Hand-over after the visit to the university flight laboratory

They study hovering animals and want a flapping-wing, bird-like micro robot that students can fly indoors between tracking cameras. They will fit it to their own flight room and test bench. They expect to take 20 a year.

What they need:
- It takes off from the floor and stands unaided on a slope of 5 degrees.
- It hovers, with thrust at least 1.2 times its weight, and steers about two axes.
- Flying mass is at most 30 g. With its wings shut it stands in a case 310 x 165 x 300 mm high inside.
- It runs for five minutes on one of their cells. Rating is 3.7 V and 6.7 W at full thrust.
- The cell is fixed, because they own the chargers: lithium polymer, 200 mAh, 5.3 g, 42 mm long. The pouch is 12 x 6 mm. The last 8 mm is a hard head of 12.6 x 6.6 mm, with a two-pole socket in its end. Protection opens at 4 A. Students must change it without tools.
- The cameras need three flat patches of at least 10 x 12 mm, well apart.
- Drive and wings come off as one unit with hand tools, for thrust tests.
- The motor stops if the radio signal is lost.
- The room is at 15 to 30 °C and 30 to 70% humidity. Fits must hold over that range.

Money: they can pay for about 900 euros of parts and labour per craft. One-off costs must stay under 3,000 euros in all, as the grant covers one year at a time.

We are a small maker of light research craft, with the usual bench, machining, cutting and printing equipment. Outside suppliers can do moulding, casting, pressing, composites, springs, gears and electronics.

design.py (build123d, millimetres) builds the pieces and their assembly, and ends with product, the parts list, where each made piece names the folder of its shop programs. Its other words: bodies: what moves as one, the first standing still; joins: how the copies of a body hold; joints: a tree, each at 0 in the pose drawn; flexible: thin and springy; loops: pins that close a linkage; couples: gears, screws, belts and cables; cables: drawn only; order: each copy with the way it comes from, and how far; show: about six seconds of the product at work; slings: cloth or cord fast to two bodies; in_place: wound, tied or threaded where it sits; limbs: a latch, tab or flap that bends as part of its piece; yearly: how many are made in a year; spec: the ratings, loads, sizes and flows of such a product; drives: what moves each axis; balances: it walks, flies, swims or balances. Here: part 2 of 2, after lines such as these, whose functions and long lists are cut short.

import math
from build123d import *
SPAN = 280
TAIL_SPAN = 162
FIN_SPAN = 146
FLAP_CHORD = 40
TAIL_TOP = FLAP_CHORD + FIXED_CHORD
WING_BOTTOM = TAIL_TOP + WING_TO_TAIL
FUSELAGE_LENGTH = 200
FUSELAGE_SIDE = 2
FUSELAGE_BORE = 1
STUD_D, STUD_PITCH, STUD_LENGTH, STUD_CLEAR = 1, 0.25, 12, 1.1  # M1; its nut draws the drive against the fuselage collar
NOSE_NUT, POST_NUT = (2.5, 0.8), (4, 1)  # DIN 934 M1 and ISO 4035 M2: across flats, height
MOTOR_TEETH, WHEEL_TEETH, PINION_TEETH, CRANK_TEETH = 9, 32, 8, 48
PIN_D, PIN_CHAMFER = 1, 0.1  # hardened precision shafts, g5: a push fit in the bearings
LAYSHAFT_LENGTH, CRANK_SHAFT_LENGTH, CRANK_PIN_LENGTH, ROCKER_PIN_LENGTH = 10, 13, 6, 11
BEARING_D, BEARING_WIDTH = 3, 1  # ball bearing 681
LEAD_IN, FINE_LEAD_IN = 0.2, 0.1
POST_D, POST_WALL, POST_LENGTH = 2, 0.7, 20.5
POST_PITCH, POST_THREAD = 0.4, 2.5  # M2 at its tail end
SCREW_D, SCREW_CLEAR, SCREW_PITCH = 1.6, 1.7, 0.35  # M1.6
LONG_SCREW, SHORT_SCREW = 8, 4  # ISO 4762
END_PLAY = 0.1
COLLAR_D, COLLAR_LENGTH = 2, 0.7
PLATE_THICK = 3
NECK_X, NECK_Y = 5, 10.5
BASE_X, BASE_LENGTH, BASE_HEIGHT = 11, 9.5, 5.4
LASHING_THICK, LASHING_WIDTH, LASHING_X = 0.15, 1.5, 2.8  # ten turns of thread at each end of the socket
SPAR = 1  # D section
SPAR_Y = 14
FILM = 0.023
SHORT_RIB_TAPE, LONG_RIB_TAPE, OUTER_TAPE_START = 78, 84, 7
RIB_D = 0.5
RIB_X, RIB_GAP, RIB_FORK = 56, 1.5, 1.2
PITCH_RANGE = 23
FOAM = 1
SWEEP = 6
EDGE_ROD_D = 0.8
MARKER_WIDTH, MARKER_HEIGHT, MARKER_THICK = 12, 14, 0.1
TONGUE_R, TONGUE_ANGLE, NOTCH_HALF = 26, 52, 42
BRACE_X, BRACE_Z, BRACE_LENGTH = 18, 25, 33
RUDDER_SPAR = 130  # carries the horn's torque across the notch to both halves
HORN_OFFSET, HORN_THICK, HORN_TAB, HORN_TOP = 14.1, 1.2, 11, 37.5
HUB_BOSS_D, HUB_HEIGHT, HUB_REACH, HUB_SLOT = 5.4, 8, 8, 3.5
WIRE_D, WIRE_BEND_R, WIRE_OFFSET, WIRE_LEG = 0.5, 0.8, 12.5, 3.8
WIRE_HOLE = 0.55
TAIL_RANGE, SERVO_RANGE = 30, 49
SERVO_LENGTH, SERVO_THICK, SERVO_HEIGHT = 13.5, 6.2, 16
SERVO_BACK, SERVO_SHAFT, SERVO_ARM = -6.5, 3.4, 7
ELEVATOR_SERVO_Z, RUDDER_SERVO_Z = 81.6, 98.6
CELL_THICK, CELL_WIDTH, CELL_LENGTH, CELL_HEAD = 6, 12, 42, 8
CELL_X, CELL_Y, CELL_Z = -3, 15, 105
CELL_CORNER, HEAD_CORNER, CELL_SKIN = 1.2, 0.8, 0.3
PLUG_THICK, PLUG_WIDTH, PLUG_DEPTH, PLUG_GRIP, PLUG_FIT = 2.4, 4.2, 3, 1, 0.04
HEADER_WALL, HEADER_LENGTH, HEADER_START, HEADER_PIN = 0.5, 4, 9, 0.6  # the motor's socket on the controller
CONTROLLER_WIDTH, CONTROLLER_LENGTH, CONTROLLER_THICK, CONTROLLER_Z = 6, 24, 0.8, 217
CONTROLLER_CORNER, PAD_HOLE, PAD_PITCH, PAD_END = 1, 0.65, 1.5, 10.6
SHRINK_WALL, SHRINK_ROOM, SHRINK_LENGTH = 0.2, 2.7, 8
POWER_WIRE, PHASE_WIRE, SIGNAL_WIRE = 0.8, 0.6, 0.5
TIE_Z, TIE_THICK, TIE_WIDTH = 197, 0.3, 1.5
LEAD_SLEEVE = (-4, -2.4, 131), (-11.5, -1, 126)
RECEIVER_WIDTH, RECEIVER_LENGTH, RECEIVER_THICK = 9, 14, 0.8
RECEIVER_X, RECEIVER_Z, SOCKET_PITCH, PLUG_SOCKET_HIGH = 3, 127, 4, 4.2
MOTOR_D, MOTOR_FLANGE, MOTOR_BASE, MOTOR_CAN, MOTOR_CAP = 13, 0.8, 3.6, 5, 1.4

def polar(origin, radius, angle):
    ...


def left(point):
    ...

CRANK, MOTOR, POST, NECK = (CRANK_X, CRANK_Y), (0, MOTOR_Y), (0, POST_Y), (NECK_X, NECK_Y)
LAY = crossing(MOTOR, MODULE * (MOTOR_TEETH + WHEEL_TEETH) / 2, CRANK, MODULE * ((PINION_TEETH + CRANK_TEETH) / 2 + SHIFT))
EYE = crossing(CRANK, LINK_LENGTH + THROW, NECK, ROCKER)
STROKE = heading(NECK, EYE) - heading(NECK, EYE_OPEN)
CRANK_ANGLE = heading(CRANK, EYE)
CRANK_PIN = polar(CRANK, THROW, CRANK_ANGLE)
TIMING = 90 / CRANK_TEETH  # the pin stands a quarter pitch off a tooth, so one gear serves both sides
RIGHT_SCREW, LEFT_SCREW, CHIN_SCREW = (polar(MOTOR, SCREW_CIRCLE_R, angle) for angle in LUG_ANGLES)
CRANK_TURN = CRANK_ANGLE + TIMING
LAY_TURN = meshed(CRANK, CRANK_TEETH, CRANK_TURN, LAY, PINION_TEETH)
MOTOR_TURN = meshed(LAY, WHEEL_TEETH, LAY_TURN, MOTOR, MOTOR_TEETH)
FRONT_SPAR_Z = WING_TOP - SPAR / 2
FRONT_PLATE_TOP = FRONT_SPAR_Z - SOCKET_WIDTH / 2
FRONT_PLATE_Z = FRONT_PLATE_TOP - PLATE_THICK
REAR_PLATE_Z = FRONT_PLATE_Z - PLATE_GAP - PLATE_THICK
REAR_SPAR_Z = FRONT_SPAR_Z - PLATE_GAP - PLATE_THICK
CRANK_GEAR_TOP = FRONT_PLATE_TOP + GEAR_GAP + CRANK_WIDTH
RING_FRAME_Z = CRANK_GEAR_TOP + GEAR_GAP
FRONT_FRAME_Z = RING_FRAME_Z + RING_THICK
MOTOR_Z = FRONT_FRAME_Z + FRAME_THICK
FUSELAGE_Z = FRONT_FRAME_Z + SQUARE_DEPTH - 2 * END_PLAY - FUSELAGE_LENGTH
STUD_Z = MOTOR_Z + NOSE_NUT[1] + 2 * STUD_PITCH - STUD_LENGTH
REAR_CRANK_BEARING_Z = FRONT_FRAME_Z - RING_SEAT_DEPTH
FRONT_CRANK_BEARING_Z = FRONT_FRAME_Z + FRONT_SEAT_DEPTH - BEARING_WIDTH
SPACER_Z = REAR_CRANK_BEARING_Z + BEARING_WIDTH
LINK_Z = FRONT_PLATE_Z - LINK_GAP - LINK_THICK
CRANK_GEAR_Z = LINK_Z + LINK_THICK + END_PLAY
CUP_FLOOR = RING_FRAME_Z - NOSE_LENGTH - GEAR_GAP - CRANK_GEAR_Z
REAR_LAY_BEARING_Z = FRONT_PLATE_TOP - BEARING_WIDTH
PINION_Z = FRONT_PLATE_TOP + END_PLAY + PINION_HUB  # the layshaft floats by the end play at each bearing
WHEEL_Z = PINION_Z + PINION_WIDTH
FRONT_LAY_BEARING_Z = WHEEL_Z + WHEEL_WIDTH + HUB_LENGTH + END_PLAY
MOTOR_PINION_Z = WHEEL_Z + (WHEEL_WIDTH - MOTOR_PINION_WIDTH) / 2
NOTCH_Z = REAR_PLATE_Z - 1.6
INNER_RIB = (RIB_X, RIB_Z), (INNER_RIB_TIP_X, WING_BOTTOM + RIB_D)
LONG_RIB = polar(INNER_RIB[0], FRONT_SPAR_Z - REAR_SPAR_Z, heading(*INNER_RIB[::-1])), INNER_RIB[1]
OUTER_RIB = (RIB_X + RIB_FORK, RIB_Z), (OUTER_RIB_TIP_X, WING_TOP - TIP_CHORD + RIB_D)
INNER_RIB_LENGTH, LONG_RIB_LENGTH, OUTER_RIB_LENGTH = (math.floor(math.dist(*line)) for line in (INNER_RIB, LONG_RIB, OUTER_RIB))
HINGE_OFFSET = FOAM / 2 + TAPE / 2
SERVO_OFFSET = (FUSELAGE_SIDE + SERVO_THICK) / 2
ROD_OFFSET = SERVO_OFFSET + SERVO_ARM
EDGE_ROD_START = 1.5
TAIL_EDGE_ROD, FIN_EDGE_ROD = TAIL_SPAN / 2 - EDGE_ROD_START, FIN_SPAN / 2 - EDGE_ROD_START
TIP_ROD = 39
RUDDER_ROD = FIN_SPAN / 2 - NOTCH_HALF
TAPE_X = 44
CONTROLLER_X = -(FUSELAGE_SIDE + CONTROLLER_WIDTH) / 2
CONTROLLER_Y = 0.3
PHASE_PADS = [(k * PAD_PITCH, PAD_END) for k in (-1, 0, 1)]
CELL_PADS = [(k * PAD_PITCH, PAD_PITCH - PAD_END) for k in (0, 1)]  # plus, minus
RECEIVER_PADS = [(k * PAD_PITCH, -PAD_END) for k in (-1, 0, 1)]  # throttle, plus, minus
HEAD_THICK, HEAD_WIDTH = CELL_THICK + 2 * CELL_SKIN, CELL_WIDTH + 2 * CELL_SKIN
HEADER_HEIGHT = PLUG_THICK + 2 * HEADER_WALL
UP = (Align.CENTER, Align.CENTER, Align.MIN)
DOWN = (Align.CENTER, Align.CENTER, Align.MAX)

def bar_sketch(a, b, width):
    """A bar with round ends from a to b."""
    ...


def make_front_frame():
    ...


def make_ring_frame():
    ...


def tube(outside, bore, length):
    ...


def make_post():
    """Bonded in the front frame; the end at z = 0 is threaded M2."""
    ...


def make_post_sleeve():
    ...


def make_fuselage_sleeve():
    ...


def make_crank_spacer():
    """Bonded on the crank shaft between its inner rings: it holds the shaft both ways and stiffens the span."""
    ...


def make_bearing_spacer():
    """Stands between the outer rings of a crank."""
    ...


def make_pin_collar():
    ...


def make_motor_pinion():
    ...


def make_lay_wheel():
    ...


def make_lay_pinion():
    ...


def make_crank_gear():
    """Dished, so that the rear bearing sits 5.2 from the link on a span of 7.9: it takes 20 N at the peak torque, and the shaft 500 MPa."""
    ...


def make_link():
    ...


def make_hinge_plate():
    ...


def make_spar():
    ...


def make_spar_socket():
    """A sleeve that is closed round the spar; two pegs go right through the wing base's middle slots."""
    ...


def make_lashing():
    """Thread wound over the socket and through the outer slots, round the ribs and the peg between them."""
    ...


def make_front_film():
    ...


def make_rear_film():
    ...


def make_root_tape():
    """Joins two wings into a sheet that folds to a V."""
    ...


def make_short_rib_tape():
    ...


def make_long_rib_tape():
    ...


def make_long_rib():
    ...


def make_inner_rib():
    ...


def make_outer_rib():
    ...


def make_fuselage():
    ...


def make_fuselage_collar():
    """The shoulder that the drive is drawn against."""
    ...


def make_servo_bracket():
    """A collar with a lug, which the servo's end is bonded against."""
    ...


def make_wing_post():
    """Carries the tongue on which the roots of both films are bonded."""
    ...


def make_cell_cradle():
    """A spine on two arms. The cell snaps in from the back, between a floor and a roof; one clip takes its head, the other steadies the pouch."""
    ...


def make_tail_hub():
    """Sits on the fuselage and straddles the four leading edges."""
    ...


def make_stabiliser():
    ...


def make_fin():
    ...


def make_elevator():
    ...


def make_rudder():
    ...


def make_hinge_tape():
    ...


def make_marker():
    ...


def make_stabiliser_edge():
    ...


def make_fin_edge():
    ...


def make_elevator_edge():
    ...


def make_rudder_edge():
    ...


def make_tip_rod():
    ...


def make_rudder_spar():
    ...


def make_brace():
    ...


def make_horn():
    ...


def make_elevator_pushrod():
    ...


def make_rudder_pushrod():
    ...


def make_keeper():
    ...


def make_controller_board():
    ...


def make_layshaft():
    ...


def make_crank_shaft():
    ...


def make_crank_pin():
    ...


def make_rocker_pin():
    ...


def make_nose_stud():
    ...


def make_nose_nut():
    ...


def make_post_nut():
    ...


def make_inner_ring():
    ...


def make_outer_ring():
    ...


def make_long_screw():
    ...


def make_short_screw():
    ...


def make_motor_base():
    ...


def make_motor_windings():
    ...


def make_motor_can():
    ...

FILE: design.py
def make_motor_rotor():
    rim = MOTOR_BASE + MOTOR_CAN
    with BuildPart() as rotor:
        with BuildSketch(Plane.XZ):
            Polygon((0, rim), (MOTOR_D / 2, rim), (MOTOR_D / 2, rim + 0.5), (4.6, rim + MOTOR_CAP), (1.8, rim + MOTOR_CAP), (1.5, rim + MOTOR_CAP + 0.5), (0, rim + MOTOR_CAP + 0.5), align=None)
        revolve(axis=Axis.Z)
        with BuildSketch(Plane.XY.offset(rim)):
            for angle in (0, 120, 240):
                SlotArc(CenterArc((0, 0), 3.9, angle - 28, 56), 3.2)
        extrude(amount=MOTOR_CAP, mode=Mode.SUBTRACT)
        with Locations((0, 0, MOTOR_PINION_Z - MOTOR_Z)):
            Cylinder(PIN_D / 2, MOTOR_Z - MOTOR_PINION_Z + rim + MOTOR_CAP + 0.8, align=UP)
    return rotor.part


def make_servo_case():
    """The shaft lies on the x axis; the case is thin along y."""
    top = SERVO_BACK + SERVO_HEIGHT
    with BuildPart() as case:
        with Locations((SERVO_BACK + SERVO_HEIGHT / 2, 0, -SERVO_SHAFT)):
            Box(SERVO_HEIGHT, SERVO_THICK, SERVO_LENGTH)
        fillet(case.edges().filter_by(Axis.X), 0.5)
        with BuildSketch(Plane.YZ.offset(top)):  # gear cap
            Circle(2.8)
            with Locations((0, -3.2)):
                Circle(1.6)
        extrude(amount=1.6)
        with BuildSketch(Plane.YZ.offset(top - 2)):
            Circle(1.03)
        extrude(amount=4, mode=Mode.SUBTRACT)
    return case.part


def make_servo_output():
    top, arm = SERVO_BACK + SERVO_HEIGHT, HORN_OFFSET - HORN_THICK / 2
    with BuildPart() as output:
        with BuildSketch(Plane.YZ.offset(top - 2)):
            Circle(1)
        extrude(amount=4)
        with BuildSketch(Plane.YZ.offset(top + 1.7)):
            Circle(1.7)
        extrude(amount=arm - top - 1.7)
        with BuildSketch(Plane.YZ.offset(arm)):
            Circle(1.7)
            add(bar_sketch((0, 0), (SERVO_ARM, 0), 2.2))
            with Locations((SERVO_ARM, 0), (SERVO_ARM - 2.5, 0)):
                Circle(WIRE_HOLE / 2, mode=Mode.SUBTRACT)
        extrude(amount=HORN_THICK)
    return output.part


def make_cell():
    with BuildPart() as cell:
        with BuildSketch():
            RectangleRounded(CELL_THICK, CELL_WIDTH, CELL_CORNER)
        extrude(amount=CELL_LENGTH - CELL_HEAD)
        chamfer(cell.faces().sort_by(Axis.Z)[0].edges(), 0.8)
    return cell.part


def make_cell_head():
    with BuildPart() as head:
        with BuildSketch():
            RectangleRounded(HEAD_THICK, HEAD_WIDTH, HEAD_CORNER)
        extrude(amount=CELL_HEAD)
        with Locations((0, 0, CELL_HEAD)):
            Box(PLUG_THICK, PLUG_WIDTH, PLUG_DEPTH, align=DOWN, mode=Mode.SUBTRACT)
    return head.part


def make_plug():
    with BuildPart() as plug:
        Box(PLUG_THICK + PLUG_FIT, PLUG_WIDTH + PLUG_FIT, PLUG_DEPTH, align=DOWN)
        chamfer(plug.faces().sort_by(Axis.Z)[0].edges(), LEAD_IN)
        Box(PLUG_THICK + PLUG_FIT, PLUG_WIDTH + 1, PLUG_GRIP, align=UP)
    return plug.part


def make_motor_socket():
    """A side-entry header: it lies on z = 0 over its three pins, with its mouth toward +y."""
    with BuildPart() as header:
        with Locations((0, HEADER_START, 0)):
            Box(PLUG_WIDTH + 2 * HEADER_WALL, HEADER_LENGTH, HEADER_HEIGHT, align=(Align.CENTER, Align.MIN, Align.MIN))
        with Locations((0, HEADER_START + HEADER_LENGTH, HEADER_HEIGHT / 2)):
            Box(PLUG_WIDTH, PLUG_DEPTH, PLUG_THICK, align=(Align.CENTER, Align.MAX, Align.CENTER), mode=Mode.SUBTRACT)
        with Locations(*PHASE_PADS):
            Cylinder(HEADER_PIN / 2, 2 * CONTROLLER_THICK, align=DOWN)
    return header.part


def make_receiver():
    """The board lies on z = 0, with three sockets on top and the radio underneath."""
    with BuildPart() as receiver:
        Box(RECEIVER_WIDTH, RECEIVER_LENGTH, RECEIVER_THICK, align=UP)
        with Locations((0, 0, RECEIVER_THICK)), GridLocations(0, SOCKET_PITCH, 1, 3):
            Box(PLUG_WIDTH + 1.2, PLUG_THICK + 1.2, PLUG_SOCKET_HIGH, align=UP)
        with Locations((0, 0, RECEIVER_THICK + PLUG_SOCKET_HIGH)), GridLocations(0, SOCKET_PITCH, 1, 3):
            Box(PLUG_WIDTH, PLUG_THICK, PLUG_DEPTH, align=DOWN, mode=Mode.SUBTRACT)
        with Locations((1.5, 2, 0)):
            Box(4, 4, 0.9, align=DOWN)  # radio chip
        with Locations((1.5, -3.5, 0)):
            Box(3.2, 2.5, 0.7, align=DOWN)  # crystal
    return receiver.part


def make_wire_tie():
    """Thread wound round the fuselage, the power pair on its back and the receiver lead on its belly."""
    depth = FUSELAGE_SIDE + POWER_WIRE + SIGNAL_WIRE + 0.1
    with BuildPart() as tie:
        with BuildSketch():
            with Locations((0, (POWER_WIRE - SIGNAL_WIRE) / 2)):
                RectangleRounded(FUSELAGE_SIDE + 2 * TIE_THICK, depth + 2 * TIE_THICK, 0.6)
            offset(amount=-TIE_THICK, mode=Mode.SUBTRACT)
        extrude(amount=TIE_WIDTH / 2, both=True)
    return tie.part


def make_lead_sleeve():
    return tube(2.6, 2 * POWER_WIRE + 0.1, math.dist(*LEAD_SLEEVE))


def make_shrink_band():
    """Shrunk over the fuselage and the board with its parts."""
    side, edge = FUSELAGE_SIDE / 2, CONTROLLER_X - CONTROLLER_WIDTH / 2
    parts, land = SHRINK_ROOM / 2, 0.55  # the board is bare along its free edge

    def half(way):
        face = CONTROLLER_Y + way * CONTROLLER_THICK / 2
        return [(side, way * side), (-side, way * side), (-side - 0.4, way * parts), (edge + land, way * parts), (edge + land, face), (edge, face)][::way]

    with BuildSketch() as held:
        Polygon(*half(1), *half(-1), align=None)
    with BuildPart() as band:
        with BuildSketch():
            add(held.sketch)
            offset(amount=SHRINK_WALL)
            add(held.sketch, mode=Mode.SUBTRACT)
        extrude(amount=SHRINK_LENGTH / 2, both=True)
    return band.part


def along(a, b):
    """Lays a rod from a toward b."""
    return Plane(origin=a, z_dir=Vector(b) - Vector(a)).location


def film_place(side, face):
    return Pos(0, SPAR_Y + face * (SPAR + FILM) / 2, 0) * Rot(0, 0, 90 - 90 * side) * UPRIGHT


def rib_place(line, side, face):
    y = SPAR_Y + face * (SPAR / 2 + FILM + RIB_D / 2)
    return along(*[(side * x, y, z) for x, z in line])


def tape_place(line, side, face, start=0):
    """On the film's outer face, along a rib."""
    root, tip = (Vector(side * x, SPAR_Y + face * (SPAR / 2 + FILM), z) for x, z in line)
    way, out = (tip - root).normalized(), Vector(0, face, 0)
    return Plane(origin=root + way * start, x_dir=way.cross(out), z_dir=out).location


def edge_place(span, side):
    slope = SWEEP / (span / 2)
    top = TAIL_TOP - EDGE_ROD_D / 2
    return along((side * EDGE_ROD_START, 0, top - slope * EDGE_ROD_START), (side * span / 2, 0, top - SWEEP))


UPRIGHT = Rot(90, 0, 0)  # a sheet's y becomes the height
ACROSS = Rot(0, 0, 90)  # the fin, the rudder and its drive are the tailplane's, a quarter turn on
WINGS = [(-1, -1), (1, 1), (1, -1), (-1, 1)]  # side and face: the front spar's pair, then the rear spar's
BEARINGS = [Pos(*centre, z) for centre, z in ((CRANK, FRONT_CRANK_BEARING_Z), (left(CRANK), FRONT_CRANK_BEARING_Z), (LAY, FRONT_LAY_BEARING_Z), (CRANK, REAR_CRANK_BEARING_Z), (left(CRANK), REAR_CRANK_BEARING_Z), (LAY, REAR_LAY_BEARING_Z))]
MARKER_Z = TAIL_TOP - SWEEP - EDGE_ROD_D - MARKER_HEIGHT / 2
MARKER_OFFSET = -(FOAM + MARKER_THICK) / 2
KEEPER_OFFSET = HORN_OFFSET + HORN_THICK / 2 + END_PLAY
RECEIVER_FACE = -FUSELAGE_SIDE / 2 - RECEIVER_THICK - PLUG_SOCKET_HIGH
MOTOR_PLUG = CONTROLLER_X, CONTROLLER_Y - (CONTROLLER_THICK + HEADER_HEIGHT) / 2, CONTROLLER_Z + HEADER_START + HEADER_LENGTH
SERVO_TOP = SERVO_LENGTH / 2 - SERVO_SHAFT

if __name__ == "__main__":
    lashing, plate, gear, link, spar, socket = make_lashing(), make_hinge_plate(), make_crank_gear(), make_link(), make_spar(), make_spar_socket()
    inner_ring, outer_ring, inner_rib, outer_rib = make_inner_ring(), make_outer_ring(), make_inner_rib(), make_outer_rib()
    servo_case, servo_output, horn, keeper, plug = make_servo_case(), make_servo_output(), make_horn(), make_keeper(), make_plug()
    tape, rib_tape, marker, tip_rod = make_hinge_tape(), make_long_rib_tape(), make_marker(), make_tip_rod()
    assembly = Compound(children=[
        Pos(0, 0, FUSELAGE_Z) * make_fuselage(),  # Fuselage-1
        Pos(0, 0, REAR_PLATE_Z) * make_fuselage_collar(),  # Fuselage collar-1
        *[Pos(0, 0, z + PLATE_THICK) * make_fuselage_sleeve() for z in (FRONT_PLATE_Z, REAR_PLATE_Z)],  # Fuselage sleeve
        Pos(0, 0, STUD_Z) * make_nose_stud(),  # Nose stud-1
        Pos(0, 0, MOTOR_Z) * make_nose_nut(),  # Nose nut-1
        Pos(0, 0, FRONT_FRAME_Z) * make_front_frame(),  # Front frame-1
        Pos(0, 0, RING_FRAME_Z) * make_ring_frame(),  # Ring frame-1
        Pos(*POST, MOTOR_Z - POST_LENGTH) * make_post(),  # Post-1
        *[Pos(*POST, z + PLATE_THICK) * make_post_sleeve() for z in (FRONT_PLATE_Z, REAR_PLATE_Z)],  # Post sleeve
        Pos(*POST, REAR_PLATE_Z - POST_NUT[1]) * make_post_nut(),  # Post nut-1
        *[place * outer_ring for place in BEARINGS],  # Bearing outer ring
        *[place * inner_ring for place in BEARINGS],  # Bearing inner ring
        Pos(*MOTOR, MOTOR_Z) * make_motor_base(),  # Motor base-1
        Pos(*MOTOR, MOTOR_Z) * make_motor_windings(),  # Motor windings-1
        Pos(*MOTOR, MOTOR_Z) * make_motor_can(),  # Motor can-1
        Pos(*MOTOR, MOTOR_Z) * Rot(0, 0, 90) * make_motor_rotor(),  # Motor rotor-1
        *[Pos(*centre, MOTOR_Z + MOTOR_FLANGE) * make_long_screw() for centre in (RIGHT_SCREW, LEFT_SCREW)],  # Long screw
        Pos(*CHIN_SCREW, MOTOR_Z + MOTOR_FLANGE) * make_short_screw(),  # Short screw-1
        Pos(*MOTOR, MOTOR_PINION_Z) * Rot(0, 0, MOTOR_TURN) * make_motor_pinion(),  # Motor pinion-1
        Pos(*LAY, (REAR_LAY_BEARING_Z + FRONT_LAY_BEARING_Z + BEARING_WIDTH - LAYSHAFT_LENGTH) / 2) * make_layshaft(),  # Layshaft-1
        Pos(*LAY, WHEEL_Z) * Rot(0, 0, LAY_TURN) * make_lay_wheel(),  # Lay wheel-1
        Pos(*LAY, PINION_Z) * Rot(0, 0, LAY_TURN) * make_lay_pinion(),  # Lay pinion-1
        *[Pos(*centre, CRANK_GEAR_Z + END_PLAY) * make_crank_shaft() for centre in (CRANK, left(CRANK))],  # Crank shaft
        *[Pos(*centre, SPACER_Z) * make_crank_spacer() for centre in (CRANK, left(CRANK))],  # Crank spacer
        *[Pos(*centre, SPACER_Z) * make_bearing_spacer() for centre in (CRANK, left(CRANK))],  # Bearing spacer
        Pos(*CRANK, CRANK_GEAR_Z) * Rot(0, 0, CRANK_TURN) * gear,  # Crank gear-1
        Pos(*left(CRANK), CRANK_GEAR_Z) * Rot(0, 0, 180 - CRANK_ANGLE + TIMING) * gear,  # Crank gear-2
        *[Pos(*centre, CRANK_GEAR_Z + CUP_FLOOR - CRANK_PIN_LENGTH) * make_crank_pin() for centre in (CRANK_PIN, left(CRANK_PIN))],  # Crank pin
        *[Pos(*centre, LINK_Z - END_PLAY - COLLAR_LENGTH) * make_pin_collar() for centre in (CRANK_PIN, left(CRANK_PIN))],  # Pin collar
        Pos(*CRANK_PIN, LINK_Z) * Rot(0, 0, CRANK_ANGLE) * link,  # Link-1
        Pos(*left(CRANK_PIN), LINK_Z) * Rot(0, 0, 180 - CRANK_ANGLE) * link,  # Link-2
        *[Pos(0, 0, z) * plate for z in (FRONT_PLATE_Z, REAR_PLATE_Z)],  # Hinge plate
        *[Pos(*centre, FRONT_PLATE_TOP + COLLAR_LENGTH - ROCKER_PIN_LENGTH) * make_rocker_pin() for centre in (EYE, left(EYE))],  # Rocker pin
        *[Pos(*centre, z) * make_pin_collar() for z in (FRONT_PLATE_TOP, REAR_PLATE_Z - COLLAR_LENGTH) for centre in (EYE, left(EYE))],  # Pin collar
        Pos(-BASE_X, SPAR_Y, FRONT_PLATE_TOP) * Rot(0, 0, 180) * socket,  # Spar socket-1
        Pos(BASE_X, SPAR_Y, REAR_PLATE_Z + PLATE_THICK) * socket,  # Spar socket-2
        *[Pos(x + way * LASHING_X, SPAR_Y, z + PLATE_THICK) * lashing for x, z in ((-BASE_X, FRONT_PLATE_Z), (BASE_X, REAR_PLATE_Z)) for way in (-1, 1)],  # Lashing
        *[Pos(0, SPAR_Y, z) * spar for z in (FRONT_SPAR_Z, REAR_SPAR_Z)],  # Spar
        *[film_place(side, face) * make_front_film() for side, face in WINGS[:2]],  # Front film
        *[film_place(side, face) * make_rear_film() for side, face in WINGS[2:]],  # Rear film
        *[tape_place(((0, WING_BOTTOM), (0, NOTCH_Z)), 1, face) * make_root_tape() for face in (-1, 1)],  # Root tape
        *[rib_place(LONG_RIB, side, face) * make_long_rib() for side, face in WINGS[:2]],  # Long rib
        *[rib_place(INNER_RIB, side, face) * inner_rib for side, face in WINGS[2:]],  # Inner rib
        *[rib_place(OUTER_RIB, side, face) * outer_rib for side, face in WINGS],  # Outer rib
        *[tape_place(OUTER_RIB, side, face, OUTER_TAPE_START) * rib_tape for side, face in WINGS],  # Long rib tape
        *[tape_place(LONG_RIB, side, face) * rib_tape for side, face in WINGS[:2]],  # Long rib tape
        *[tape_place(INNER_RIB, side, face) * make_short_rib_tape() for side, face in WINGS[2:]],  # Short rib tape
        Pos(0, 0, WING_BOTTOM - 0.5) * make_wing_post(),  # Wing post-1
        Pos(0, 0, CELL_Z) * make_cell_cradle(),  # Cell cradle-1
        Pos(CELL_X, CELL_Y, CELL_Z) * make_cell(),  # Cell-1
        Pos(CELL_X, CELL_Y, CELL_Z + CELL_LENGTH - CELL_HEAD) * make_cell_head(),  # Cell head-1
        Pos(CELL_X, CELL_Y, CELL_Z + CELL_LENGTH) * plug,  # Cell plug-1
        Pos(CONTROLLER_X, CONTROLLER_Y + CONTROLLER_THICK / 2, CONTROLLER_Z) * UPRIGHT * make_controller_board(),  # Controller board-1
        Pos(CONTROLLER_X, CONTROLLER_Y - CONTROLLER_THICK / 2, CONTROLLER_Z) * UPRIGHT * make_motor_socket(),  # Motor socket-1
        Pos(*MOTOR_PLUG) * ACROSS * plug,  # Motor plug-1
        Pos(0, 0, CONTROLLER_Z) * make_shrink_band(),  # Shrink band-1
        Pos(0, 0, TIE_Z) * make_wire_tie(),  # Wire tie-1
        along(*LEAD_SLEEVE) * make_lead_sleeve(),  # Lead sleeve-1
        Pos(RECEIVER_X, -FUSELAGE_SIDE / 2, RECEIVER_Z) * UPRIGHT * make_receiver(),  # Receiver-1
        *[Pos(RECEIVER_X, RECEIVER_FACE, RECEIVER_Z + k * SOCKET_PITCH) * UPRIGHT * ACROSS * plug for k in (1, 0, -1)],  # Signal plug
        Pos(0, 0, TAIL_TOP - HUB_SLOT) * make_tail_hub(),  # Tail hub-1
        UPRIGHT * make_stabiliser(),  # Stabiliser-1
        ACROSS * UPRIGHT * make_fin(),  # Fin-1
        UPRIGHT * make_elevator(),  # Elevator-1
        ACROSS * UPRIGHT * make_rudder(),  # Rudder-1
        *[edge_place(TAIL_SPAN, side) * make_stabiliser_edge() for side in (1, -1)],  # Stabiliser edge
        *[ACROSS * edge_place(FIN_SPAN, side) * make_fin_edge() for side in (1, -1)],  # Fin edge
        Pos(-TAIL_SPAN / 2, 0, RIB_D / 2) * Rot(0, 90, 0) * make_elevator_edge(),  # Elevator edge-1
        *[ACROSS * Pos(side * NOTCH_HALF, 0, RIB_D / 2) * Rot(0, side * 90, 0) * make_rudder_edge() for side in (1, -1)],  # Rudder edge
        *[turn * Pos(side * (span - RIB_D) / 2, 0, RIB_D) * tip_rod for turn, span in ((Pos(), TAIL_SPAN), (ACROSS, FIN_SPAN)) for side in (1, -1)],  # Tip rod
        *[Pos(side * BRACE_X, -(FOAM + RIB_D) / 2, BRACE_Z) * Rot(0, side * 135, 0) * make_brace() for side in (1, -1)],  # Brace
        ACROSS * Pos(-RUDDER_SPAR / 2, -(FOAM + EDGE_ROD_D) / 2, HORN_TOP - HORN_TAB - EDGE_ROD_D / 2) * Rot(0, 90, 0) * make_rudder_spar(),  # Rudder spar-1
        *[turn * Pos(side * TAPE_X, HINGE_OFFSET, FLAP_CHORD) * UPRIGHT * tape for turn in (Pos(), ACROSS) for side in (1, -1)],  # Hinge tape
        *[Pos(side * (TAIL_SPAN - MARKER_WIDTH) / 2, MARKER_OFFSET, MARKER_Z) * UPRIGHT * marker for side in (1, -1)],  # Marker
        ACROSS * Pos((FIN_SPAN - MARKER_WIDTH) / 2, -MARKER_OFFSET, MARKER_Z) * UPRIGHT * marker,  # Marker-3
        *[turn * Pos(HORN_OFFSET - HORN_THICK / 2, 0, 0) * ACROSS * UPRIGHT * horn for turn in (Pos(), ACROSS)],  # Horn
        *[turn * Pos(0, SERVO_OFFSET, z) * servo_case for turn, z in ((Pos(), ELEVATOR_SERVO_Z), (ACROSS, RUDDER_SERVO_Z))],  # Servo case
        *[turn * Pos(0, SERVO_OFFSET, z) * servo_output for turn, z in ((Pos(), ELEVATOR_SERVO_Z), (ACROSS, RUDDER_SERVO_Z))],  # Servo output
        *[turn * Pos(0, 0, z + SERVO_TOP) * make_servo_bracket() for turn, z in ((Pos(), ELEVATOR_SERVO_Z), (ACROSS, RUDDER_SERVO_Z))],  # Servo bracket
        Pos(WIRE_OFFSET, ROD_OFFSET, FLAP_CHORD) * make_elevator_pushrod(),  # Elevator pushrod-1
        ACROSS * Pos(WIRE_OFFSET, ROD_OFFSET, FLAP_CHORD) * make_rudder_pushrod(),  # Rudder pushrod-1
        *[turn * Pos(KEEPER_OFFSET, ROD_OFFSET, z) * Rot(0, 90, 0) * keeper for turn, top in ((Pos(), ELEVATOR_SERVO_Z), (ACROSS, RUDDER_SERVO_Z)) for z in (top, FLAP_CHORD)],  # Keeper
    ])


PLATE = {"material": "PA6-GF30", "finish": "black plastic"}
BRASS = {"material": "brass C360", "finish": "brass"}
ACETAL = {"material": "acetal (POM)", "finish": "white plastic"}
RESIN = {"material": "resin", "finish": "clear"}
TAIL_FOAM = {"material": "foam", "finish": "#f2f2f4 plastic"}
PIANO_WIRE = {"material": "stainless spring steel 301", "finish": "stainless steel"}
MADE = {
    **dict.fromkeys(("Front frame", "Ring frame", "Horn"), PLATE),
    **dict.fromkeys(("Bearing spacer", "Fuselage sleeve"), {"material": "aluminium 6061-T6", "finish": "aluminium"}),
    "Crank spacer": {"material": "stainless steel 303", "finish": "stainless steel"},
    **dict.fromkeys(("Post sleeve", "Motor pinion", "Lay wheel", "Lay pinion", "Pin collar"), BRASS),
    **dict.fromkeys(("Crank gear", "Link"), ACETAL),
    **dict.fromkeys(("Wing post", "Tail hub", "Fuselage collar", "Servo bracket"), RESIN),
    **dict.fromkeys(("Stabiliser", "Fin", "Elevator", "Rudder"), TAIL_FOAM),
    **dict.fromkeys(("Elevator pushrod", "Rudder pushrod"), PIANO_WIRE),
    "Post": {"material": "brass C260", "finish": "brass", "threads": [{"male": True, "d": POST_D, "pitch": POST_PITCH, "from": [0, 0, 0], "to": [0, 0, POST_THREAD]}]},
    "Hinge plate": {"material": "PA6", "finish": "white plastic"},  # milled from sheet that has already taken up the room's moisture, so its sizes are final; a wear part, as its necks work at 11% strain
    "Keeper": {"material": "PA6", "finish": "black plastic"},
    "Spar socket": {"material": "PA12", "finish": "white plastic"},
    **dict.fromkeys(("Front film", "Rear film", "Root tape", "Short rib tape", "Long rib tape", "Hinge tape"), {"material": "PET", "finish": "clear", "flexible": True}),  # and the tapes are self-adhesive
    "Cell cradle": {**RESIN, "flexible": True},
    "Marker": {"material": "PET", "finish": "#8c8c96 plastic"},
    "Controller board": {"material": "FR4", "finish": "#8a4a62 plastic"},
}
CARBON_STOCK = {
    "Fuselage": (f"square tube {FUSELAGE_SIDE} x {FUSELAGE_SIDE}, bore {FUSELAGE_BORE}", FUSELAGE_LENGTH, 5.0),  # section, length, grams a metre
    "Spar": (f"D rod {SPAR} mm", SPAN, 1.4),
    **{name: (f"rod {EDGE_ROD_D} mm", length, 0.8) for name, length in (("Stabiliser edge", TAIL_EDGE_ROD), ("Fin edge", FIN_EDGE_ROD), ("Rudder spar", RUDDER_SPAR))},
    **{name: (f"rod {RIB_D} mm", length, 0.3) for name, length in (("Inner rib", INNER_RIB_LENGTH), ("Long rib", LONG_RIB_LENGTH), ("Outer rib", OUTER_RIB_LENGTH), ("Elevator edge", TAIL_SPAN), ("Rudder edge", RUDDER_ROD), ("Tip rod", TIP_ROD), ("Brace", BRACE_LENGTH))},
}
MOTOR_NAME = "brushless outrunner motor 13 mm, 7000 KV, 3.7 V 3 A, three-lug flange, shaft 1"
SERVO_NAME = "hobby servo 1.7 g, 3.7 V, stall torque 0.0074 N m on a full cell, with arm"
BEARING_NAME = "ball bearing 681, 1 x 3 x 1"
CELL_NAME = "lithium polymer stick cell 3.7 V, 200 mAh, 25 C, with protection board (2.8 V, 4 A) and socket in its head"
STEER = SERVO_RANGE - 1
PITCHES = ["left belly wing", "right back wing", "right belly wing", "left back wing"]
FILMS = ["Front film-1", "Front film-2", "Rear film-1", "Rear film-2"]
RIBS = [[inner, f"Outer rib-{n}", tape, f"Long rib tape-{n}"] for n, (inner, tape) in enumerate((("Long rib-1", "Long rib tape-5"), ("Long rib-2", "Long rib tape-6"), ("Inner rib-1", "Short rib tape-1"), ("Inner rib-2", "Short rib tape-2")), 1)]  # each wing's two ribs, then their tapes
SHAFTS = {"Layshaft": LAYSHAFT_LENGTH, "Crank shaft": CRANK_SHAFT_LENGTH, "Crank pin": CRANK_PIN_LENGTH, "Rocker pin": ROCKER_PIN_LENGTH}
NOSE, TAIL, BACK, BELLY, RIGHT, LEFT = [0, 0, 1], [0, 0, -1], [0, 1, 0], [0, -1, 0], [1, 0, 0], [-1, 0, 0]


def numbered(name, *numbers):
    return [f"{name}-{n}" for n in numbers]


def joined(how, first, *others):
    return [[first, other, how] for other in others]


def put(way, *copies, travel=20):
    return {"put": list(copies), "from": way, "travel": travel} if way else {"put": list(copies)}


def hinge(name, on, at, axis=(0, 0, 1), **more):
    return {"name": name, "type": "hinge", "on": on, "moves": name, "at": list(at), "axis": list(axis), **more}


def wing_base(name, plate, side, carries):
    """The part of a hinge plate that swings on its neck."""
    xs = sorted((side * NECK_X, side * (BASE_X + BASE_LENGTH)))
    return {"name": name, "of": f"Hinge plate-{plate}", "box": [[xs[0], 5, -1], [xs[1], 20, PLATE_THICK + 1]], "at": [side * NECK_X, NECK_Y, 0], "axis": [0, 0, -side], "range": [0, STROKE], "with": carries}


def wingbeat(number, seconds, steer):
    steps, last = [], 0
    for crank, pitch in ((70, 0), (125, -12), (180, 0), (260, 12), (360, 0)):
        move = {"right crank": -360 * number - crank, **dict.fromkeys(PITCHES, pitch), **(steer if crank == 360 else {})}
        steps.append({"move": move, "seconds": round(seconds * (crank - last) / 360, 2), "steady": True})
        last = crank
    return steps


def cable(d, colour, first, points, last):
    """A wire that leaves along first, runs smoothly through the points and arrives along last."""
    ways = [first, *(Vector(b) - Vector(a) for a, b in zip(points, points[2:])), last]
    return {"d": d, "finish": f"{colour} plastic", "through": [["frame", [round(v, 2) for v in Vector(p)], [round(v, 2) for v in Vector(w).normalized()]] for p, w in zip(points, ways)]}


def pad(place, face):
    """Where a wire enters the controller board, on its belly (-1) or back (1) face."""
    return CONTROLLER_X + place[0], CONTROLLER_Y + face * CONTROLLER_THICK / 2, CONTROLLER_Z + place[1]


def motor_pin(k, above=0):
    return MOTOR_PLUG[0] + k * PAD_PITCH, MOTOR_PLUG[1], MOTOR_PLUG[2] + PLUG_GRIP + above


def socket_pin(socket, k):
    return RECEIVER_X + k, RECEIVER_FACE - PLUG_GRIP, RECEIVER_Z + socket * SOCKET_PITCH


def beside(points, step):
    return [Vector(p) + Vector(step) for p in points]


def motor_wire(angle):
    return *polar(MOTOR, MOTOR_D / 2 - 0.2, angle), MOTOR_Z + MOTOR_BASE - 1


SERVO_COLOURS = (-1, "#d8b828"), (0, "#c8401e"), (1, "#e08a30")
CELL_PLUG_TOP = CELL_Z + CELL_LENGTH + PLUG_GRIP
SLEEVE_WAY = Vector(LEAD_SLEEVE[1]) - Vector(LEAD_SLEEVE[0])

CABLES = [
    cable(PHASE_WIRE, "#303038", LEFT, [motor_wire(180), (-14, -11, 262.5), (-19.5, -13, 257), (-17, -15, 251), (-10, -10, 240), motor_pin(-1, 2), motor_pin(-1)], TAIL),
    cable(PHASE_WIRE, "#c08090", (-1, -1, 0), [motor_wire(215), (-10, -14.5, 266.5), (-13.5, -16, 263.5), (-10.5, -17, 255), (-6, -15, 243), (-4, -6, 237.5), motor_pin(0, 2), motor_pin(0)], TAIL),
    cable(PHASE_WIRE, "#303038", RIGHT, [motor_wire(0), (13, -11, 261), (20, -13, 259), (22.5, -14, 254), (17, -15, 247), (7, -12, 240), (0, -6, 236.5), motor_pin(1, 2), motor_pin(1)], TAIL),
    *[cable(POWER_WIRE, colour, BACK, [
        pad(CELL_PADS[k > 0], 1),
        *beside([(-2.6, 4, 205), (0, 1.45, TIE_Z + 3), (0, 1.45, TIE_Z), (0, 1.45, TIE_Z - 3), (0.3, 1.6, 178), (4, 1, 165), (4, -1.5, 148), (1.8, -3.2, 138)], (k * POWER_WIRE / 2, 0, 0)),
        *beside([Vector(LEAD_SLEEVE[0]) - SLEEVE_WAY * 0.2, *LEAD_SLEEVE, Vector(LEAD_SLEEVE[1]) + SLEEVE_WAY * 0.2], (0, k * POWER_WIRE / 2, 0)),
        *beside([(-19, 2, 122.5 + k), (-24.5 + k, 6, 127), (-19, 11, 132.5), (-11, CELL_Y, CELL_PLUG_TOP - 4), (-6.5, CELL_Y, CELL_PLUG_TOP + 4), (CELL_X, CELL_Y, CELL_PLUG_TOP)], (0, k, 0)),
    ], TAIL) for k, colour in ((-1, "#b02028"), (1, "#202020"))],
    *[cable(SIGNAL_WIRE, colour, BELLY, [
        pad(RECEIVER_PADS[k + 1], -1),
        *beside([(-3.4, -2.4, 204.5), (0, -1.3, TIE_Z + 3), (0, -1.3, TIE_Z), (0, -1.3, TIE_Z - 3), (0.4, -1.5, 178), (4.8, -2, 166), (4, -4.5, 148), (3, -9.5, 135)], (k * SIGNAL_WIRE, 0, 0)),
        socket_pin(1, k),
    ], BACK) for k, colour in ((-1, "#d09060"), (0, "#b02028"), (1, "#402020"))],
    *[cable(SIGNAL_WIRE, colour, BELLY, [
        socket_pin(0, k),
        *beside([(5, -11, 130), (9.5, -11.5, 133), (13, -10.5, 125), (9, -10, 114), (1, -10.5, 104)], (k * 0.45, k * 0.3, 0)),
        (-SERVO_OFFSET + k * SIGNAL_WIRE, SERVO_BACK, RUDDER_SERVO_Z + 1.5),
    ], BACK) for k, colour in SERVO_COLOURS],
    *[cable(SIGNAL_WIRE, colour, BELLY, [
        socket_pin(-1, k),
        *beside([(5, -12.5, 125), (8.5, -14, 129), (10.5, -13.5, 122), (5, -13, 111), (-6, -12, 102.5), (-12.5, -5, 100), (-11.5, 1, 90)], (k * 0.45, k * 0.3, 0)),
        (SERVO_BACK, SERVO_OFFSET + k * SIGNAL_WIRE, ELEVATOR_SERVO_Z + 1.5),
    ], RIGHT) for k, colour in SERVO_COLOURS],
    cable(0.4, "#b0a890", LEFT, [(RECEIVER_X - RECEIVER_WIDTH / 2, -1.4, RECEIVER_Z - 1), (-4.5, -2, 121), (-9.5, -3, 109)], (-1, 0, -2)),  # aerial
]

product = {
    "name": "X-wing ornithopter with tandem nylon hinges",
    "yearly": 20,
    "balances": True,
    "pieces": {
        **{name: {"folder": name.lower().replace(" ", "_"), **kind} for name, kind in MADE.items()},
        **{name: {"bought": f"pultruded carbon-fibre {section}, cut to {length:g}", "material": "carbon fibre", "finish": "black plastic", "grams": round(length * weight / 1000, 3)} for name, (section, length, weight) in CARBON_STOCK.items()},
        **{name: {"bought": f"precision shaft {PIN_D} g5 x {length}, hardened and ground", "material": "bearing steel 100Cr6", "finish": "steel"} for name, length in SHAFTS.items()},
        "Nose stud": {"bought": f"threaded rod DIN 976 M{STUD_D} x {STUD_LENGTH}", "material": "stainless steel 304", "finish": "stainless steel", "threads": [{"male": True, "d": STUD_D, "pitch": STUD_PITCH, "from": [0, 0, 0], "to": [0, 0, STUD_LENGTH]}]},
        "Nose nut": {"bought": f"hexagon nut DIN 934 M{STUD_D}", "material": "stainless steel 304", "finish": "stainless steel", "threads": [{"male": False, "d": STUD_D, "pitch": STUD_PITCH, "from": [0, 0, 0], "to": [0, 0, NOSE_NUT[1]]}]},
        "Post nut": {"bought": f"ISO4035 M{POST_D}", "finish": "brass"},
        "Lashing": {"bought": f"aramid thread {LASHING_THICK} mm, wound, knotted and wetted with epoxy", "material": "aramid", "finish": "#c8b860 fabric", "grams": 0.005, "flexible": True},
        "Bearing outer ring": {"bought": BEARING_NAME, "material": "stainless steel 420", "finish": "stainless steel", "grams": 0.03},
        "Bearing inner ring": {"bought": BEARING_NAME, "material": "stainless steel 420", "finish": "stainless steel", "grams": 0.01},
        "Long screw": {"bought": f"ISO4762 M{SCREW_D}x{LONG_SCREW}", "finish": "brass"},
        "Short screw": {"bought": f"ISO4762 M{SCREW_D}x{SHORT_SCREW}", "finish": "brass"},
        "Motor base": {"bought": MOTOR_NAME, "material": "aluminium", "finish": "black anodised", "grams": 0.6},
        "Motor windings": {"bought": MOTOR_NAME, "material": "copper on silicon steel", "finish": "#b0203a paint", "grams": 1.2},
        "Motor can": {"bought": MOTOR_NAME, "material": "steel with magnets", "finish": "chrome", "grams": 1.0},
        "Motor rotor": {"bought": MOTOR_NAME, "material": "aluminium and steel", "finish": "black anodised", "grams": 0.3},
        "Servo case": {"bought": SERVO_NAME, "material": "ABS", "finish": "black plastic", "grams": 1.6},
        "Servo output": {"bought": SERVO_NAME, "material": "acetal (POM)", "finish": "white plastic", "grams": 0.1},
        "Cell": {"bought": CELL_NAME, "material": "foil pouch, lithium polymer", "finish": "silver foil", "grams": 4.8},
        "Cell head": {"bought": CELL_NAME, "material": "ABS", "finish": "black plastic", "grams": 0.49},
        "Cell plug": {"bought": "keyed two-pole plug, 2 mm pitch, 5 A", "material": "PA6", "finish": "white plastic", "grams": 0.1},
        "Motor plug": {"bought": "keyed three-pole plug, 1.5 mm pitch, 3.5 A", "material": "PA6", "finish": "#8a4a62 plastic", "grams": 0.06},
        "Motor socket": {"bought": "keyed three-pole side-entry header, 1.5 mm pitch, 3.5 A", "material": "PA6", "finish": "#8a4a62 plastic", "grams": 0.07},
        "Signal plug": {"bought": "keyed three-pole plug, 1 mm pitch, 1 A", "material": "PA6", "finish": "#d8c84a plastic", "grams": 0.04},
        "Receiver": {"bought": "2.4 GHz micro receiver module, 3.7 V, three channels with sockets and failsafe", "material": "circuit board", "finish": "#1e2a22 plastic", "grams": 0.6},
        "Wire tie": {"bought": "lacing thread 0.3 mm, wound and knotted", "material": "polyester", "finish": "#6a6238 fabric", "grams": 0.01, "flexible": True},
        "Lead sleeve": {"bought": "heat-shrink tube 2.4 mm, cut to 9", "material": "polyolefin", "finish": "black plastic", "grams": 0.02, "flexible": True},
        "Shrink band": {"bought": "adhesive-lined heat-shrink tube 9.5 mm, cut to 8", "material": "polyolefin", "finish": "black plastic", "grams": 0.04, "flexible": True},
    },
    "bodies": {
        "frame": ["Fuselage-1"],
        "motor": ["Motor rotor-1", "Motor can-1", "Motor pinion-1"],
        "layshaft": ["Layshaft-1", "Lay wheel-1", "Lay pinion-1", *numbered("Bearing inner ring", 3, 6)],
        "right crank": ["Crank gear-1", "Crank shaft-1", "Crank spacer-1", "Crank pin-1", "Pin collar-1", *numbered("Bearing inner ring", 1, 4)],
        "left crank": ["Crank gear-2", "Crank shaft-2", "Crank spacer-2", "Crank pin-2", "Pin collar-2", *numbered("Bearing inner ring", 2, 5)],
        "right link": ["Link-1"],
        "left link": ["Link-2"],
        **{name: [wing, *ribs] for name, wing, ribs in zip(PITCHES, FILMS, RIBS)},
        "elevator": ["Elevator-1", "Elevator edge-1", "Horn-1", *numbered("Tip rod", 1, 2), *numbered("Brace", 1, 2)],
        "rudder": ["Rudder-1", "Horn-2", "Rudder spar-1", *numbered("Rudder edge", 1, 2), *numbered("Tip rod", 3, 4)],
        "elevator servo": ["Servo output-1"],
        "rudder servo": ["Servo output-2"],
        "elevator pushrod": ["Elevator pushrod-1", *numbered("Keeper", 1, 2)],
        "rudder pushrod": ["Rudder pushrod-1", *numbered("Keeper", 3, 4)],
    },
    # Each wing pair swings on two necks, one in each plate
    "limbs": [
        wing_base("front wings", 1, -1, ["Spar socket-1", "Spar-1", "Rocker pin-2", *numbered("Pin collar", 4, 6), *numbered("Lashing", 1, 2)]),
        wing_base("rear wings", 2, 1, ["Spar socket-2", "Spar-2", "Rocker pin-1", *numbered("Pin collar", 3, 5), *numbered("Lashing", 3, 4)]),
        wing_base("left tandem base", 2, -1, []),
        wing_base("right tandem base", 1, 1, []),
    ],
    "joints": [
        hinge("right crank", "frame", (*CRANK, CRANK_GEAR_TOP)),
        hinge("left crank", "frame", (*left(CRANK), CRANK_GEAR_TOP)),
        hinge("layshaft", "frame", (*LAY, WHEEL_Z)),
        hinge("motor", "frame", (*MOTOR, MOTOR_Z)),
        hinge("right link", "right crank", (*CRANK_PIN, LINK_Z)),
        hinge("left link", "left crank", (*left(CRANK_PIN), LINK_Z)),
        *[hinge(name, base, (side * RIB_X, SPAR_Y + face * SPAR / 2, z - SPAR / 2), (face, 0, 0), range=[-PITCH_RANGE, PITCH_RANGE], after={"right crank": 180}, flexes=wing)
          for name, wing, (side, face), (base, z) in zip(PITCHES, FILMS, WINGS, 2 * [("front wings", FRONT_SPAR_Z)] + 2 * [("rear wings", REAR_SPAR_Z)])],
        hinge("elevator", "frame", (0, HINGE_OFFSET, FLAP_CHORD), (1, 0, 0), range=[-TAIL_RANGE, TAIL_RANGE], flexes="Hinge tape-1"),
        hinge("rudder", "frame", (-HINGE_OFFSET, 0, FLAP_CHORD), (0, 1, 0), range=[-TAIL_RANGE, TAIL_RANGE], flexes="Hinge tape-3"),
        hinge("elevator servo", "frame", (HORN_OFFSET, SERVO_OFFSET, ELEVATOR_SERVO_Z), (1, 0, 0), range=[-SERVO_RANGE, SERVO_RANGE]),
        hinge("rudder servo", "frame", (-SERVO_OFFSET, HORN_OFFSET, RUDDER_SERVO_Z), (0, 1, 0), range=[-SERVO_RANGE, SERVO_RANGE]),
        hinge("elevator pushrod", "elevator servo", (HORN_OFFSET, ROD_OFFSET, ELEVATOR_SERVO_Z), (1, 0, 0)),
        hinge("rudder pushrod", "rudder servo", (-ROD_OFFSET, HORN_OFFSET, RUDDER_SERVO_Z), (0, 1, 0)),
    ],
    "loops": [
        {"between": ["right link", "rear wings"], "at": [*EYE, LINK_Z], "axis": [0, 0, 1]},
        {"between": ["left link", "front wings"], "at": [*left(EYE), LINK_Z], "axis": [0, 0, 1]},
        {"between": ["rear wings", "right tandem base"], "at": [*EYE, FRONT_PLATE_Z], "axis": [0, 0, 1]},
        {"between": ["front wings", "left tandem base"], "at": [*left(EYE), REAR_PLATE_Z], "axis": [0, 0, 1]},
        {"between": ["elevator pushrod", "elevator"], "at": [HORN_OFFSET, ROD_OFFSET, FLAP_CHORD], "axis": [1, 0, 0]},
        {"between": ["rudder pushrod", "rudder"], "at": [-ROD_OFFSET, HORN_OFFSET, FLAP_CHORD], "axis": [0, 1, 0]},
    ],
    "couples": [
        {"follows": "left crank", "drive": "right crank", "ratio": -1, "between": ["Crank gear-2", "Crank gear-1"]},
        {"follows": "layshaft", "drive": "right crank", "ratio": -CRANK_TEETH / PINION_TEETH, "between": ["Lay pinion-1", "Crank gear-1"]},
        {"follows": "motor", "drive": "layshaft", "ratio": -WHEEL_TEETH / MOTOR_TEETH, "between": ["Motor pinion-1", "Lay wheel-1"]},
    ],
    "slings": [["Root tape-1", PITCHES[0], PITCHES[2]], ["Root tape-2", PITCHES[1], PITCHES[3]], ["Hinge tape-2", "frame", "elevator"], ["Hinge tape-4", "frame", "rudder"]],
    "drives": [
        # 15.4 wingbeats a second ask 0.024 N m of the cranks on average and 0.059 at most; the motor drives them through both gear stages
        # Seen from the nose the right crank runs clockwise, the way in which the tooth forces relieve its rear bearing
        {"joint": "right crank", "by": ["Motor base-1", "Motor rotor-1"], "rated": 0.035, "peak": 0.06, "speed": 5544},
        {"joint": "elevator servo", "by": ["Servo case-1", "Servo output-1"], "rated": 0.0025, "peak": 0.0074, "speed": 850},
        {"joint": "rudder servo", "by": ["Servo case-2", "Servo output-2"], "rated": 0.0025, "peak": 0.0074, "speed": 850},
    ],
    "joins": [
        *joined("glue", "Fuselage-1", "Nose stud-1", "Fuselage collar-1", "Wing post-1", "Cell cradle-1", "Tail hub-1", "Servo case-1", "Servo case-2", "Servo bracket-1", "Servo bracket-2", "Receiver-1", "Controller board-1", "Shrink band-1", "Stabiliser-1", "Fin-1"),
        *joined("glue", "Post-1", "Front frame-1"),
        *joined("press", "Front frame-1", *numbered("Bearing outer ring", 1, 2, 3)),
        *joined("press", "Ring frame-1", *numbered("Bearing outer ring", 4, 5)),
        *joined("press", "Hinge plate-1", "Bearing outer ring-6"),
        *joined("press", "Motor rotor-1", "Motor pinion-1"),
        *joined("press", "Layshaft-1", "Lay wheel-1", "Lay pinion-1"),
        *[join for n in (1, 2) for join in (
            *joined("press", f"Crank shaft-{n}", f"Crank gear-{n}"),
            *joined("glue", f"Crank shaft-{n}", f"Crank spacer-{n}"),  # with retaining compound
            *joined("press", f"Crank pin-{n}", f"Crank gear-{n}", f"Pin collar-{n}"),
            *joined("press", f"Rocker pin-{n}", f"Hinge plate-{3 - n}", *numbered("Pin collar", n + 2, n + 4)),
            *joined("glue", f"Spar socket-{n}", f"Hinge plate-{n}", f"Spar-{n}"),  # epoxy beds the pegs; the lashings hold the socket on
            *joined("tie", f"Spar socket-{n}", *numbered("Lashing", 2 * n - 1, 2 * n)),
            *joined("tie", f"Hinge plate-{n}", *numbered("Lashing", 2 * n - 1, 2 * n)),
            *joined("glue", f"Servo bracket-{n}", f"Servo case-{n}"),
            *joined("glue", f"Spar-{n}", *FILMS[2 * n - 2:2 * n]),
            *joined("glue", f"Root tape-{n}", f"Front film-{n}", f"Rear film-{n}", "Wing post-1"),
            *joined("glue", "Stabiliser-1", f"Stabiliser edge-{n}", f"Marker-{n}", f"Hinge tape-{n}"),
            *joined("glue", "Fin-1", f"Fin edge-{n}", f"Hinge tape-{n + 2}"),
            *joined("glue", "Elevator-1", f"Tip rod-{n}", f"Brace-{n}", f"Hinge tape-{n}"),
            *joined("glue", "Rudder-1", f"Tip rod-{n + 2}", f"Rudder edge-{n}", f"Hinge tape-{n + 2}"),
        )],
        *[join for wing, ribs in zip(FILMS, RIBS) for join in joined("glue", wing, *ribs)],
        *joined("glue", "Tail hub-1", "Stabiliser-1", "Fin-1"),
        *joined("glue", "Fin-1", "Stabiliser-1", "Marker-3"),
        *joined("glue", "Elevator-1", "Elevator edge-1", "Horn-1"),
        *joined("glue", "Rudder-1", "Horn-2", "Rudder spar-1"),
        *joined("glue", "Elevator pushrod-1", *numbered("Keeper", 1, 2)),
        *joined("glue", "Rudder pushrod-1", *numbered("Keeper", 3, 4)),
        *joined("tie", "Fuselage-1", "Wire tie-1"),
        *joined("snap", "Cell cradle-1", "Cell head-1", "Cell-1"),
        *joined("glue", "Cell-1", "Cell head-1"),  # as sold
        *joined("press", "Cell head-1", "Cell plug-1"),  # the plugs are a friction fit and pull out by hand
        *joined("solder", "Controller board-1", "Motor socket-1"),
        *joined("press", "Motor socket-1", "Motor plug-1"),
        *joined("press", "Receiver-1", *numbered("Signal plug", 1, 2, 3)),
        *joined("glue", "Shrink band-1", "Controller board-1"),  # by its hot-melt lining; it also grips by shrinking
    ],
    "order": [
        {"group": "layshaft", "steps": [  # pressed in a jig, before it meets a bearing
            put(None, "Layshaft-1"),
            put(TAIL, "Lay wheel-1"),
            put(TAIL, "Lay pinion-1"),
        ]},
        {"group": "ring frame", "steps": [
            put(None, "Ring frame-1"),
            *[put(NOSE, f"Bearing outer ring-{n}", f"Bearing inner ring-{n}") for n in (4, 5)],
        ]},
        {"group": "motor", "steps": [
            put(None, "Motor base-1", "Motor windings-1", "Motor can-1", "Motor rotor-1"),
            put(TAIL, "Motor pinion-1"),
        ]},
        *[group for n in (1, 2) for group in (
            {"group": f"crank shaft {n}", "steps": [put(None, f"Crank shaft-{n}"), put(TAIL, f"Crank spacer-{n}")]},
            {"group": f"crank {n}", "steps": [put(None, f"Crank gear-{n}"), put(TAIL, f"Crank pin-{n}")]},
            {"group": f"rocker pin {n}", "steps": [put(None, f"Rocker pin-{n}"), put(NOSE, f"Pin collar-{n + 2}")]},  # pressed flush, as the pin's head
        )],
        {"group": "front hinge", "steps": [  # the plate lies flat on the anvil, so the necks take no load
            put(None, "Hinge plate-1"),
            put(NOSE, "Bearing outer ring-6", "Bearing inner ring-6"),
            put(NOSE, "@rocker pin 1"),
            put(NOSE, "@rocker pin 2"),
            put(NOSE, "Spar socket-1"),
            {"put": numbered("Lashing", 1, 2), "in_place": "tied"},
        ]},
        {"group": "rear hinge", "steps": [put(None, "Hinge plate-2"), put(NOSE, "Spar socket-2"), {"put": numbered("Lashing", 3, 4), "in_place": "tied"}]},
        # The drive is a module: it comes off the fuselage with the nose nut and the motor's plug, and its plates with the post nut
        {"group": "drive", "steps": [
            put(None, "Front frame-1"),
            *[put(TAIL, f"Bearing outer ring-{n}", f"Bearing inner ring-{n}") for n in (1, 2, 3)],
            put(TAIL, "Post-1"),
            put(TAIL, *numbered("Bearing spacer", 1, 2)),
            put(TAIL, "@crank shaft 1"),
            put(TAIL, "@crank shaft 2"),
            put(TAIL, "@layshaft"),
            put(TAIL, "@ring frame", travel=30),  # the bearing spacers line its seats up
            put(TAIL, "@crank 1"),  # an anvil backs the shaft's nose end, so the balls take no load
            put(TAIL, "@crank 2"),  # timed as the mirror image of the first
            put(NOSE, "@motor"),  # the play of its screws sets the pinion's backlash
            put(NOSE, *numbered("Long screw", 1, 2), "Short screw-1"),  # with a plastic-safe threadlocker
            put(TAIL, "Post sleeve-1"),
            put(TAIL, "@front hinge"),
            put(TAIL, "Post sleeve-2"),
            put(TAIL, *numbered("Link", 1, 2)),
            put(TAIL, *numbered("Pin collar", 1, 2)),
            put(TAIL, "@rear hinge"),  # its eyes are pressed on against the rocker pins' heads
            put(TAIL, *numbered("Pin collar", 5, 6)),
            put(TAIL, "Post nut-1"),  # snug, with a plastic-safe threadlocker: the nylon under it keeps no preload
            put(BACK, *numbered("Fuselage sleeve", 1, 2)),
        ]},
        *[{"group": name, "steps": [put(None, wing), *[put([0, face, 0], copy) for copy in (ribs[0], ribs[2], ribs[1], ribs[3])]]}
          for name, wing, ribs, (_, face) in zip(PITCHES, FILMS, RIBS, WINGS)],
        {"group": "controller", "steps": [put(None, "Controller board-1"), put(BELLY, "Motor socket-1")]},
        {"group": "elevator", "steps": [
            put(None, "Elevator-1"),
            put(TAIL, "Elevator edge-1"),
            put(RIGHT, "Tip rod-1"),
            put(LEFT, "Tip rod-2"),
            put(BELLY, *numbered("Brace", 1, 2)),
            put(BACK, "Horn-1"),
        ]},
        {"group": "rudder", "steps": [
            put(None, "Rudder-1"),
            put(TAIL, *numbered("Rudder edge", 1, 2)),
            put(BACK, "Tip rod-3"),
            put(BELLY, "Tip rod-4"),
            put(LEFT, "Horn-2"),
            put(RIGHT, "Rudder spar-1"),
        ]},
        {"group": "tail", "steps": [
            put(None, "Fin-1"),
            put(NOSE, "Stabiliser-1", travel=30),
            put(NOSE, *numbered("Stabiliser edge", 1, 2), *numbered("Fin edge", 1, 2)),
            put(NOSE, "Tail hub-1"),
            put(BELLY, *numbered("Marker", 1, 2)),
            put(LEFT, "Marker-3"),
            put(TAIL, "@rudder", travel=50),
            put(TAIL, "@elevator", travel=50),
            put(BACK, *numbered("Hinge tape", 1, 2)),
            put(LEFT, *numbered("Hinge tape", 3, 4)),
        ]},
        put(None, "Fuselage-1"),  # it lies in a jig, whose stops give each fitting its height
        put(NOSE, "Nose stud-1"),
        put(TAIL, "Fuselage collar-1", travel=190),
        put(LEFT, "@controller"),
        put(TAIL, "Shrink band-1", travel=170),  # slid on wide, then shrunk
        put(TAIL, "Wing post-1", travel=120),
        put(TAIL, "Cell cradle-1", travel=100),
        put(TAIL, *numbered("Servo bracket", 1, 2), travel=50),
        put(NOSE, "@drive", travel=30),
        put(NOSE, "Nose nut-1"),  # with threadlocker
        {"put": ["Motor plug-1"], "path": [[0, 0, PLUG_DEPTH + 1], [0, -20, 0]]},
        put(LEFT, "Spar-1", travel=170),
        put(RIGHT, "Spar-2", travel=170),
        *[put([side, 0, 0], f"@{name}", travel=SPAN / 2) for name, (side, _) in zip(PITCHES, WINGS)],  # the hems slide onto the spars
        {"put": ["Root tape-1"], "path": [[0, -3, 0], [30, 0, 0], [0, -20, 0]]},
        put(BACK, "Root tape-2"),
        put(TAIL, "@tail"),
        put(BACK, "Servo case-1", "Servo output-1"),
        put(LEFT, "Servo case-2", "Servo output-2"),
        {"put": ["Elevator pushrod-1"], "path": [[-4, 0, 0], [0, 20, 0]]},
        {"put": ["Rudder pushrod-1"], "path": [[0, -4, 0], [-20, 0, 0]]},
        put(RIGHT, *numbered("Keeper", 1, 2)),
        put(BACK, *numbered("Keeper", 3, 4)),
        put(BELLY, "Receiver-1"),
        put(BELLY, *numbered("Signal plug", 1, 2, 3)),
        put(BACK, "Cell-1", "Cell head-1"),
        put(BELLY, "Lead sleeve-1"),
        {"put": ["Wire tie-1"], "in_place": "tied"},
        {"put": ["Cell plug-1"], "path": [[0, 0, PLUG_DEPTH + 1], [-20, 0, 0]]},
    ],
    # One rail: the cell, 3.7 V, 1.8 A at full thrust and 3.5 A at most, by the 0.8 mm red and black pair to the controller board. Its plug is the main switch; its protection opens at 4 A, under the 5 A of cell and plug.
    # Motor: 3 A at most, by a 3 A fuse, the controller's three half bridges, a plug and three 0.6 mm phase wires; the firmware senses the rotor by back-EMF and stops on a stall, on loss of signal or under 3.0 V
    # Receiver: 3.7 V, 0.5 A from the controller, by a 0.75 A fuse of its own and a three-wire lead, which carries the throttle pulse back; one wire aerial.
    # Elevator and rudder servos: 3.7 V, 0.2 A each, and their pulses, from the receiver by a three-wire lead each.
    "cables": CABLES,
    "show": [
        *wingbeat(0, 1.8, {"elevator servo": STEER, "rudder servo": STEER}),
        *wingbeat(1, 1.4, {"elevator servo": -STEER}),
        *wingbeat(2, 1, {"rudder servo": -STEER}),
        *wingbeat(3, 1, {"elevator servo": STEER}),
        {"move": {"right crank": -7 * 360, "elevator servo": 0, "rudder servo": 0}, "seconds": 1.2, "steady": True},
    ],
    "spec": {"grams": 26.24, "size": [SPAN, FIN_SPAN, 272], "volts": 3.7, "watts": 6.7},
}
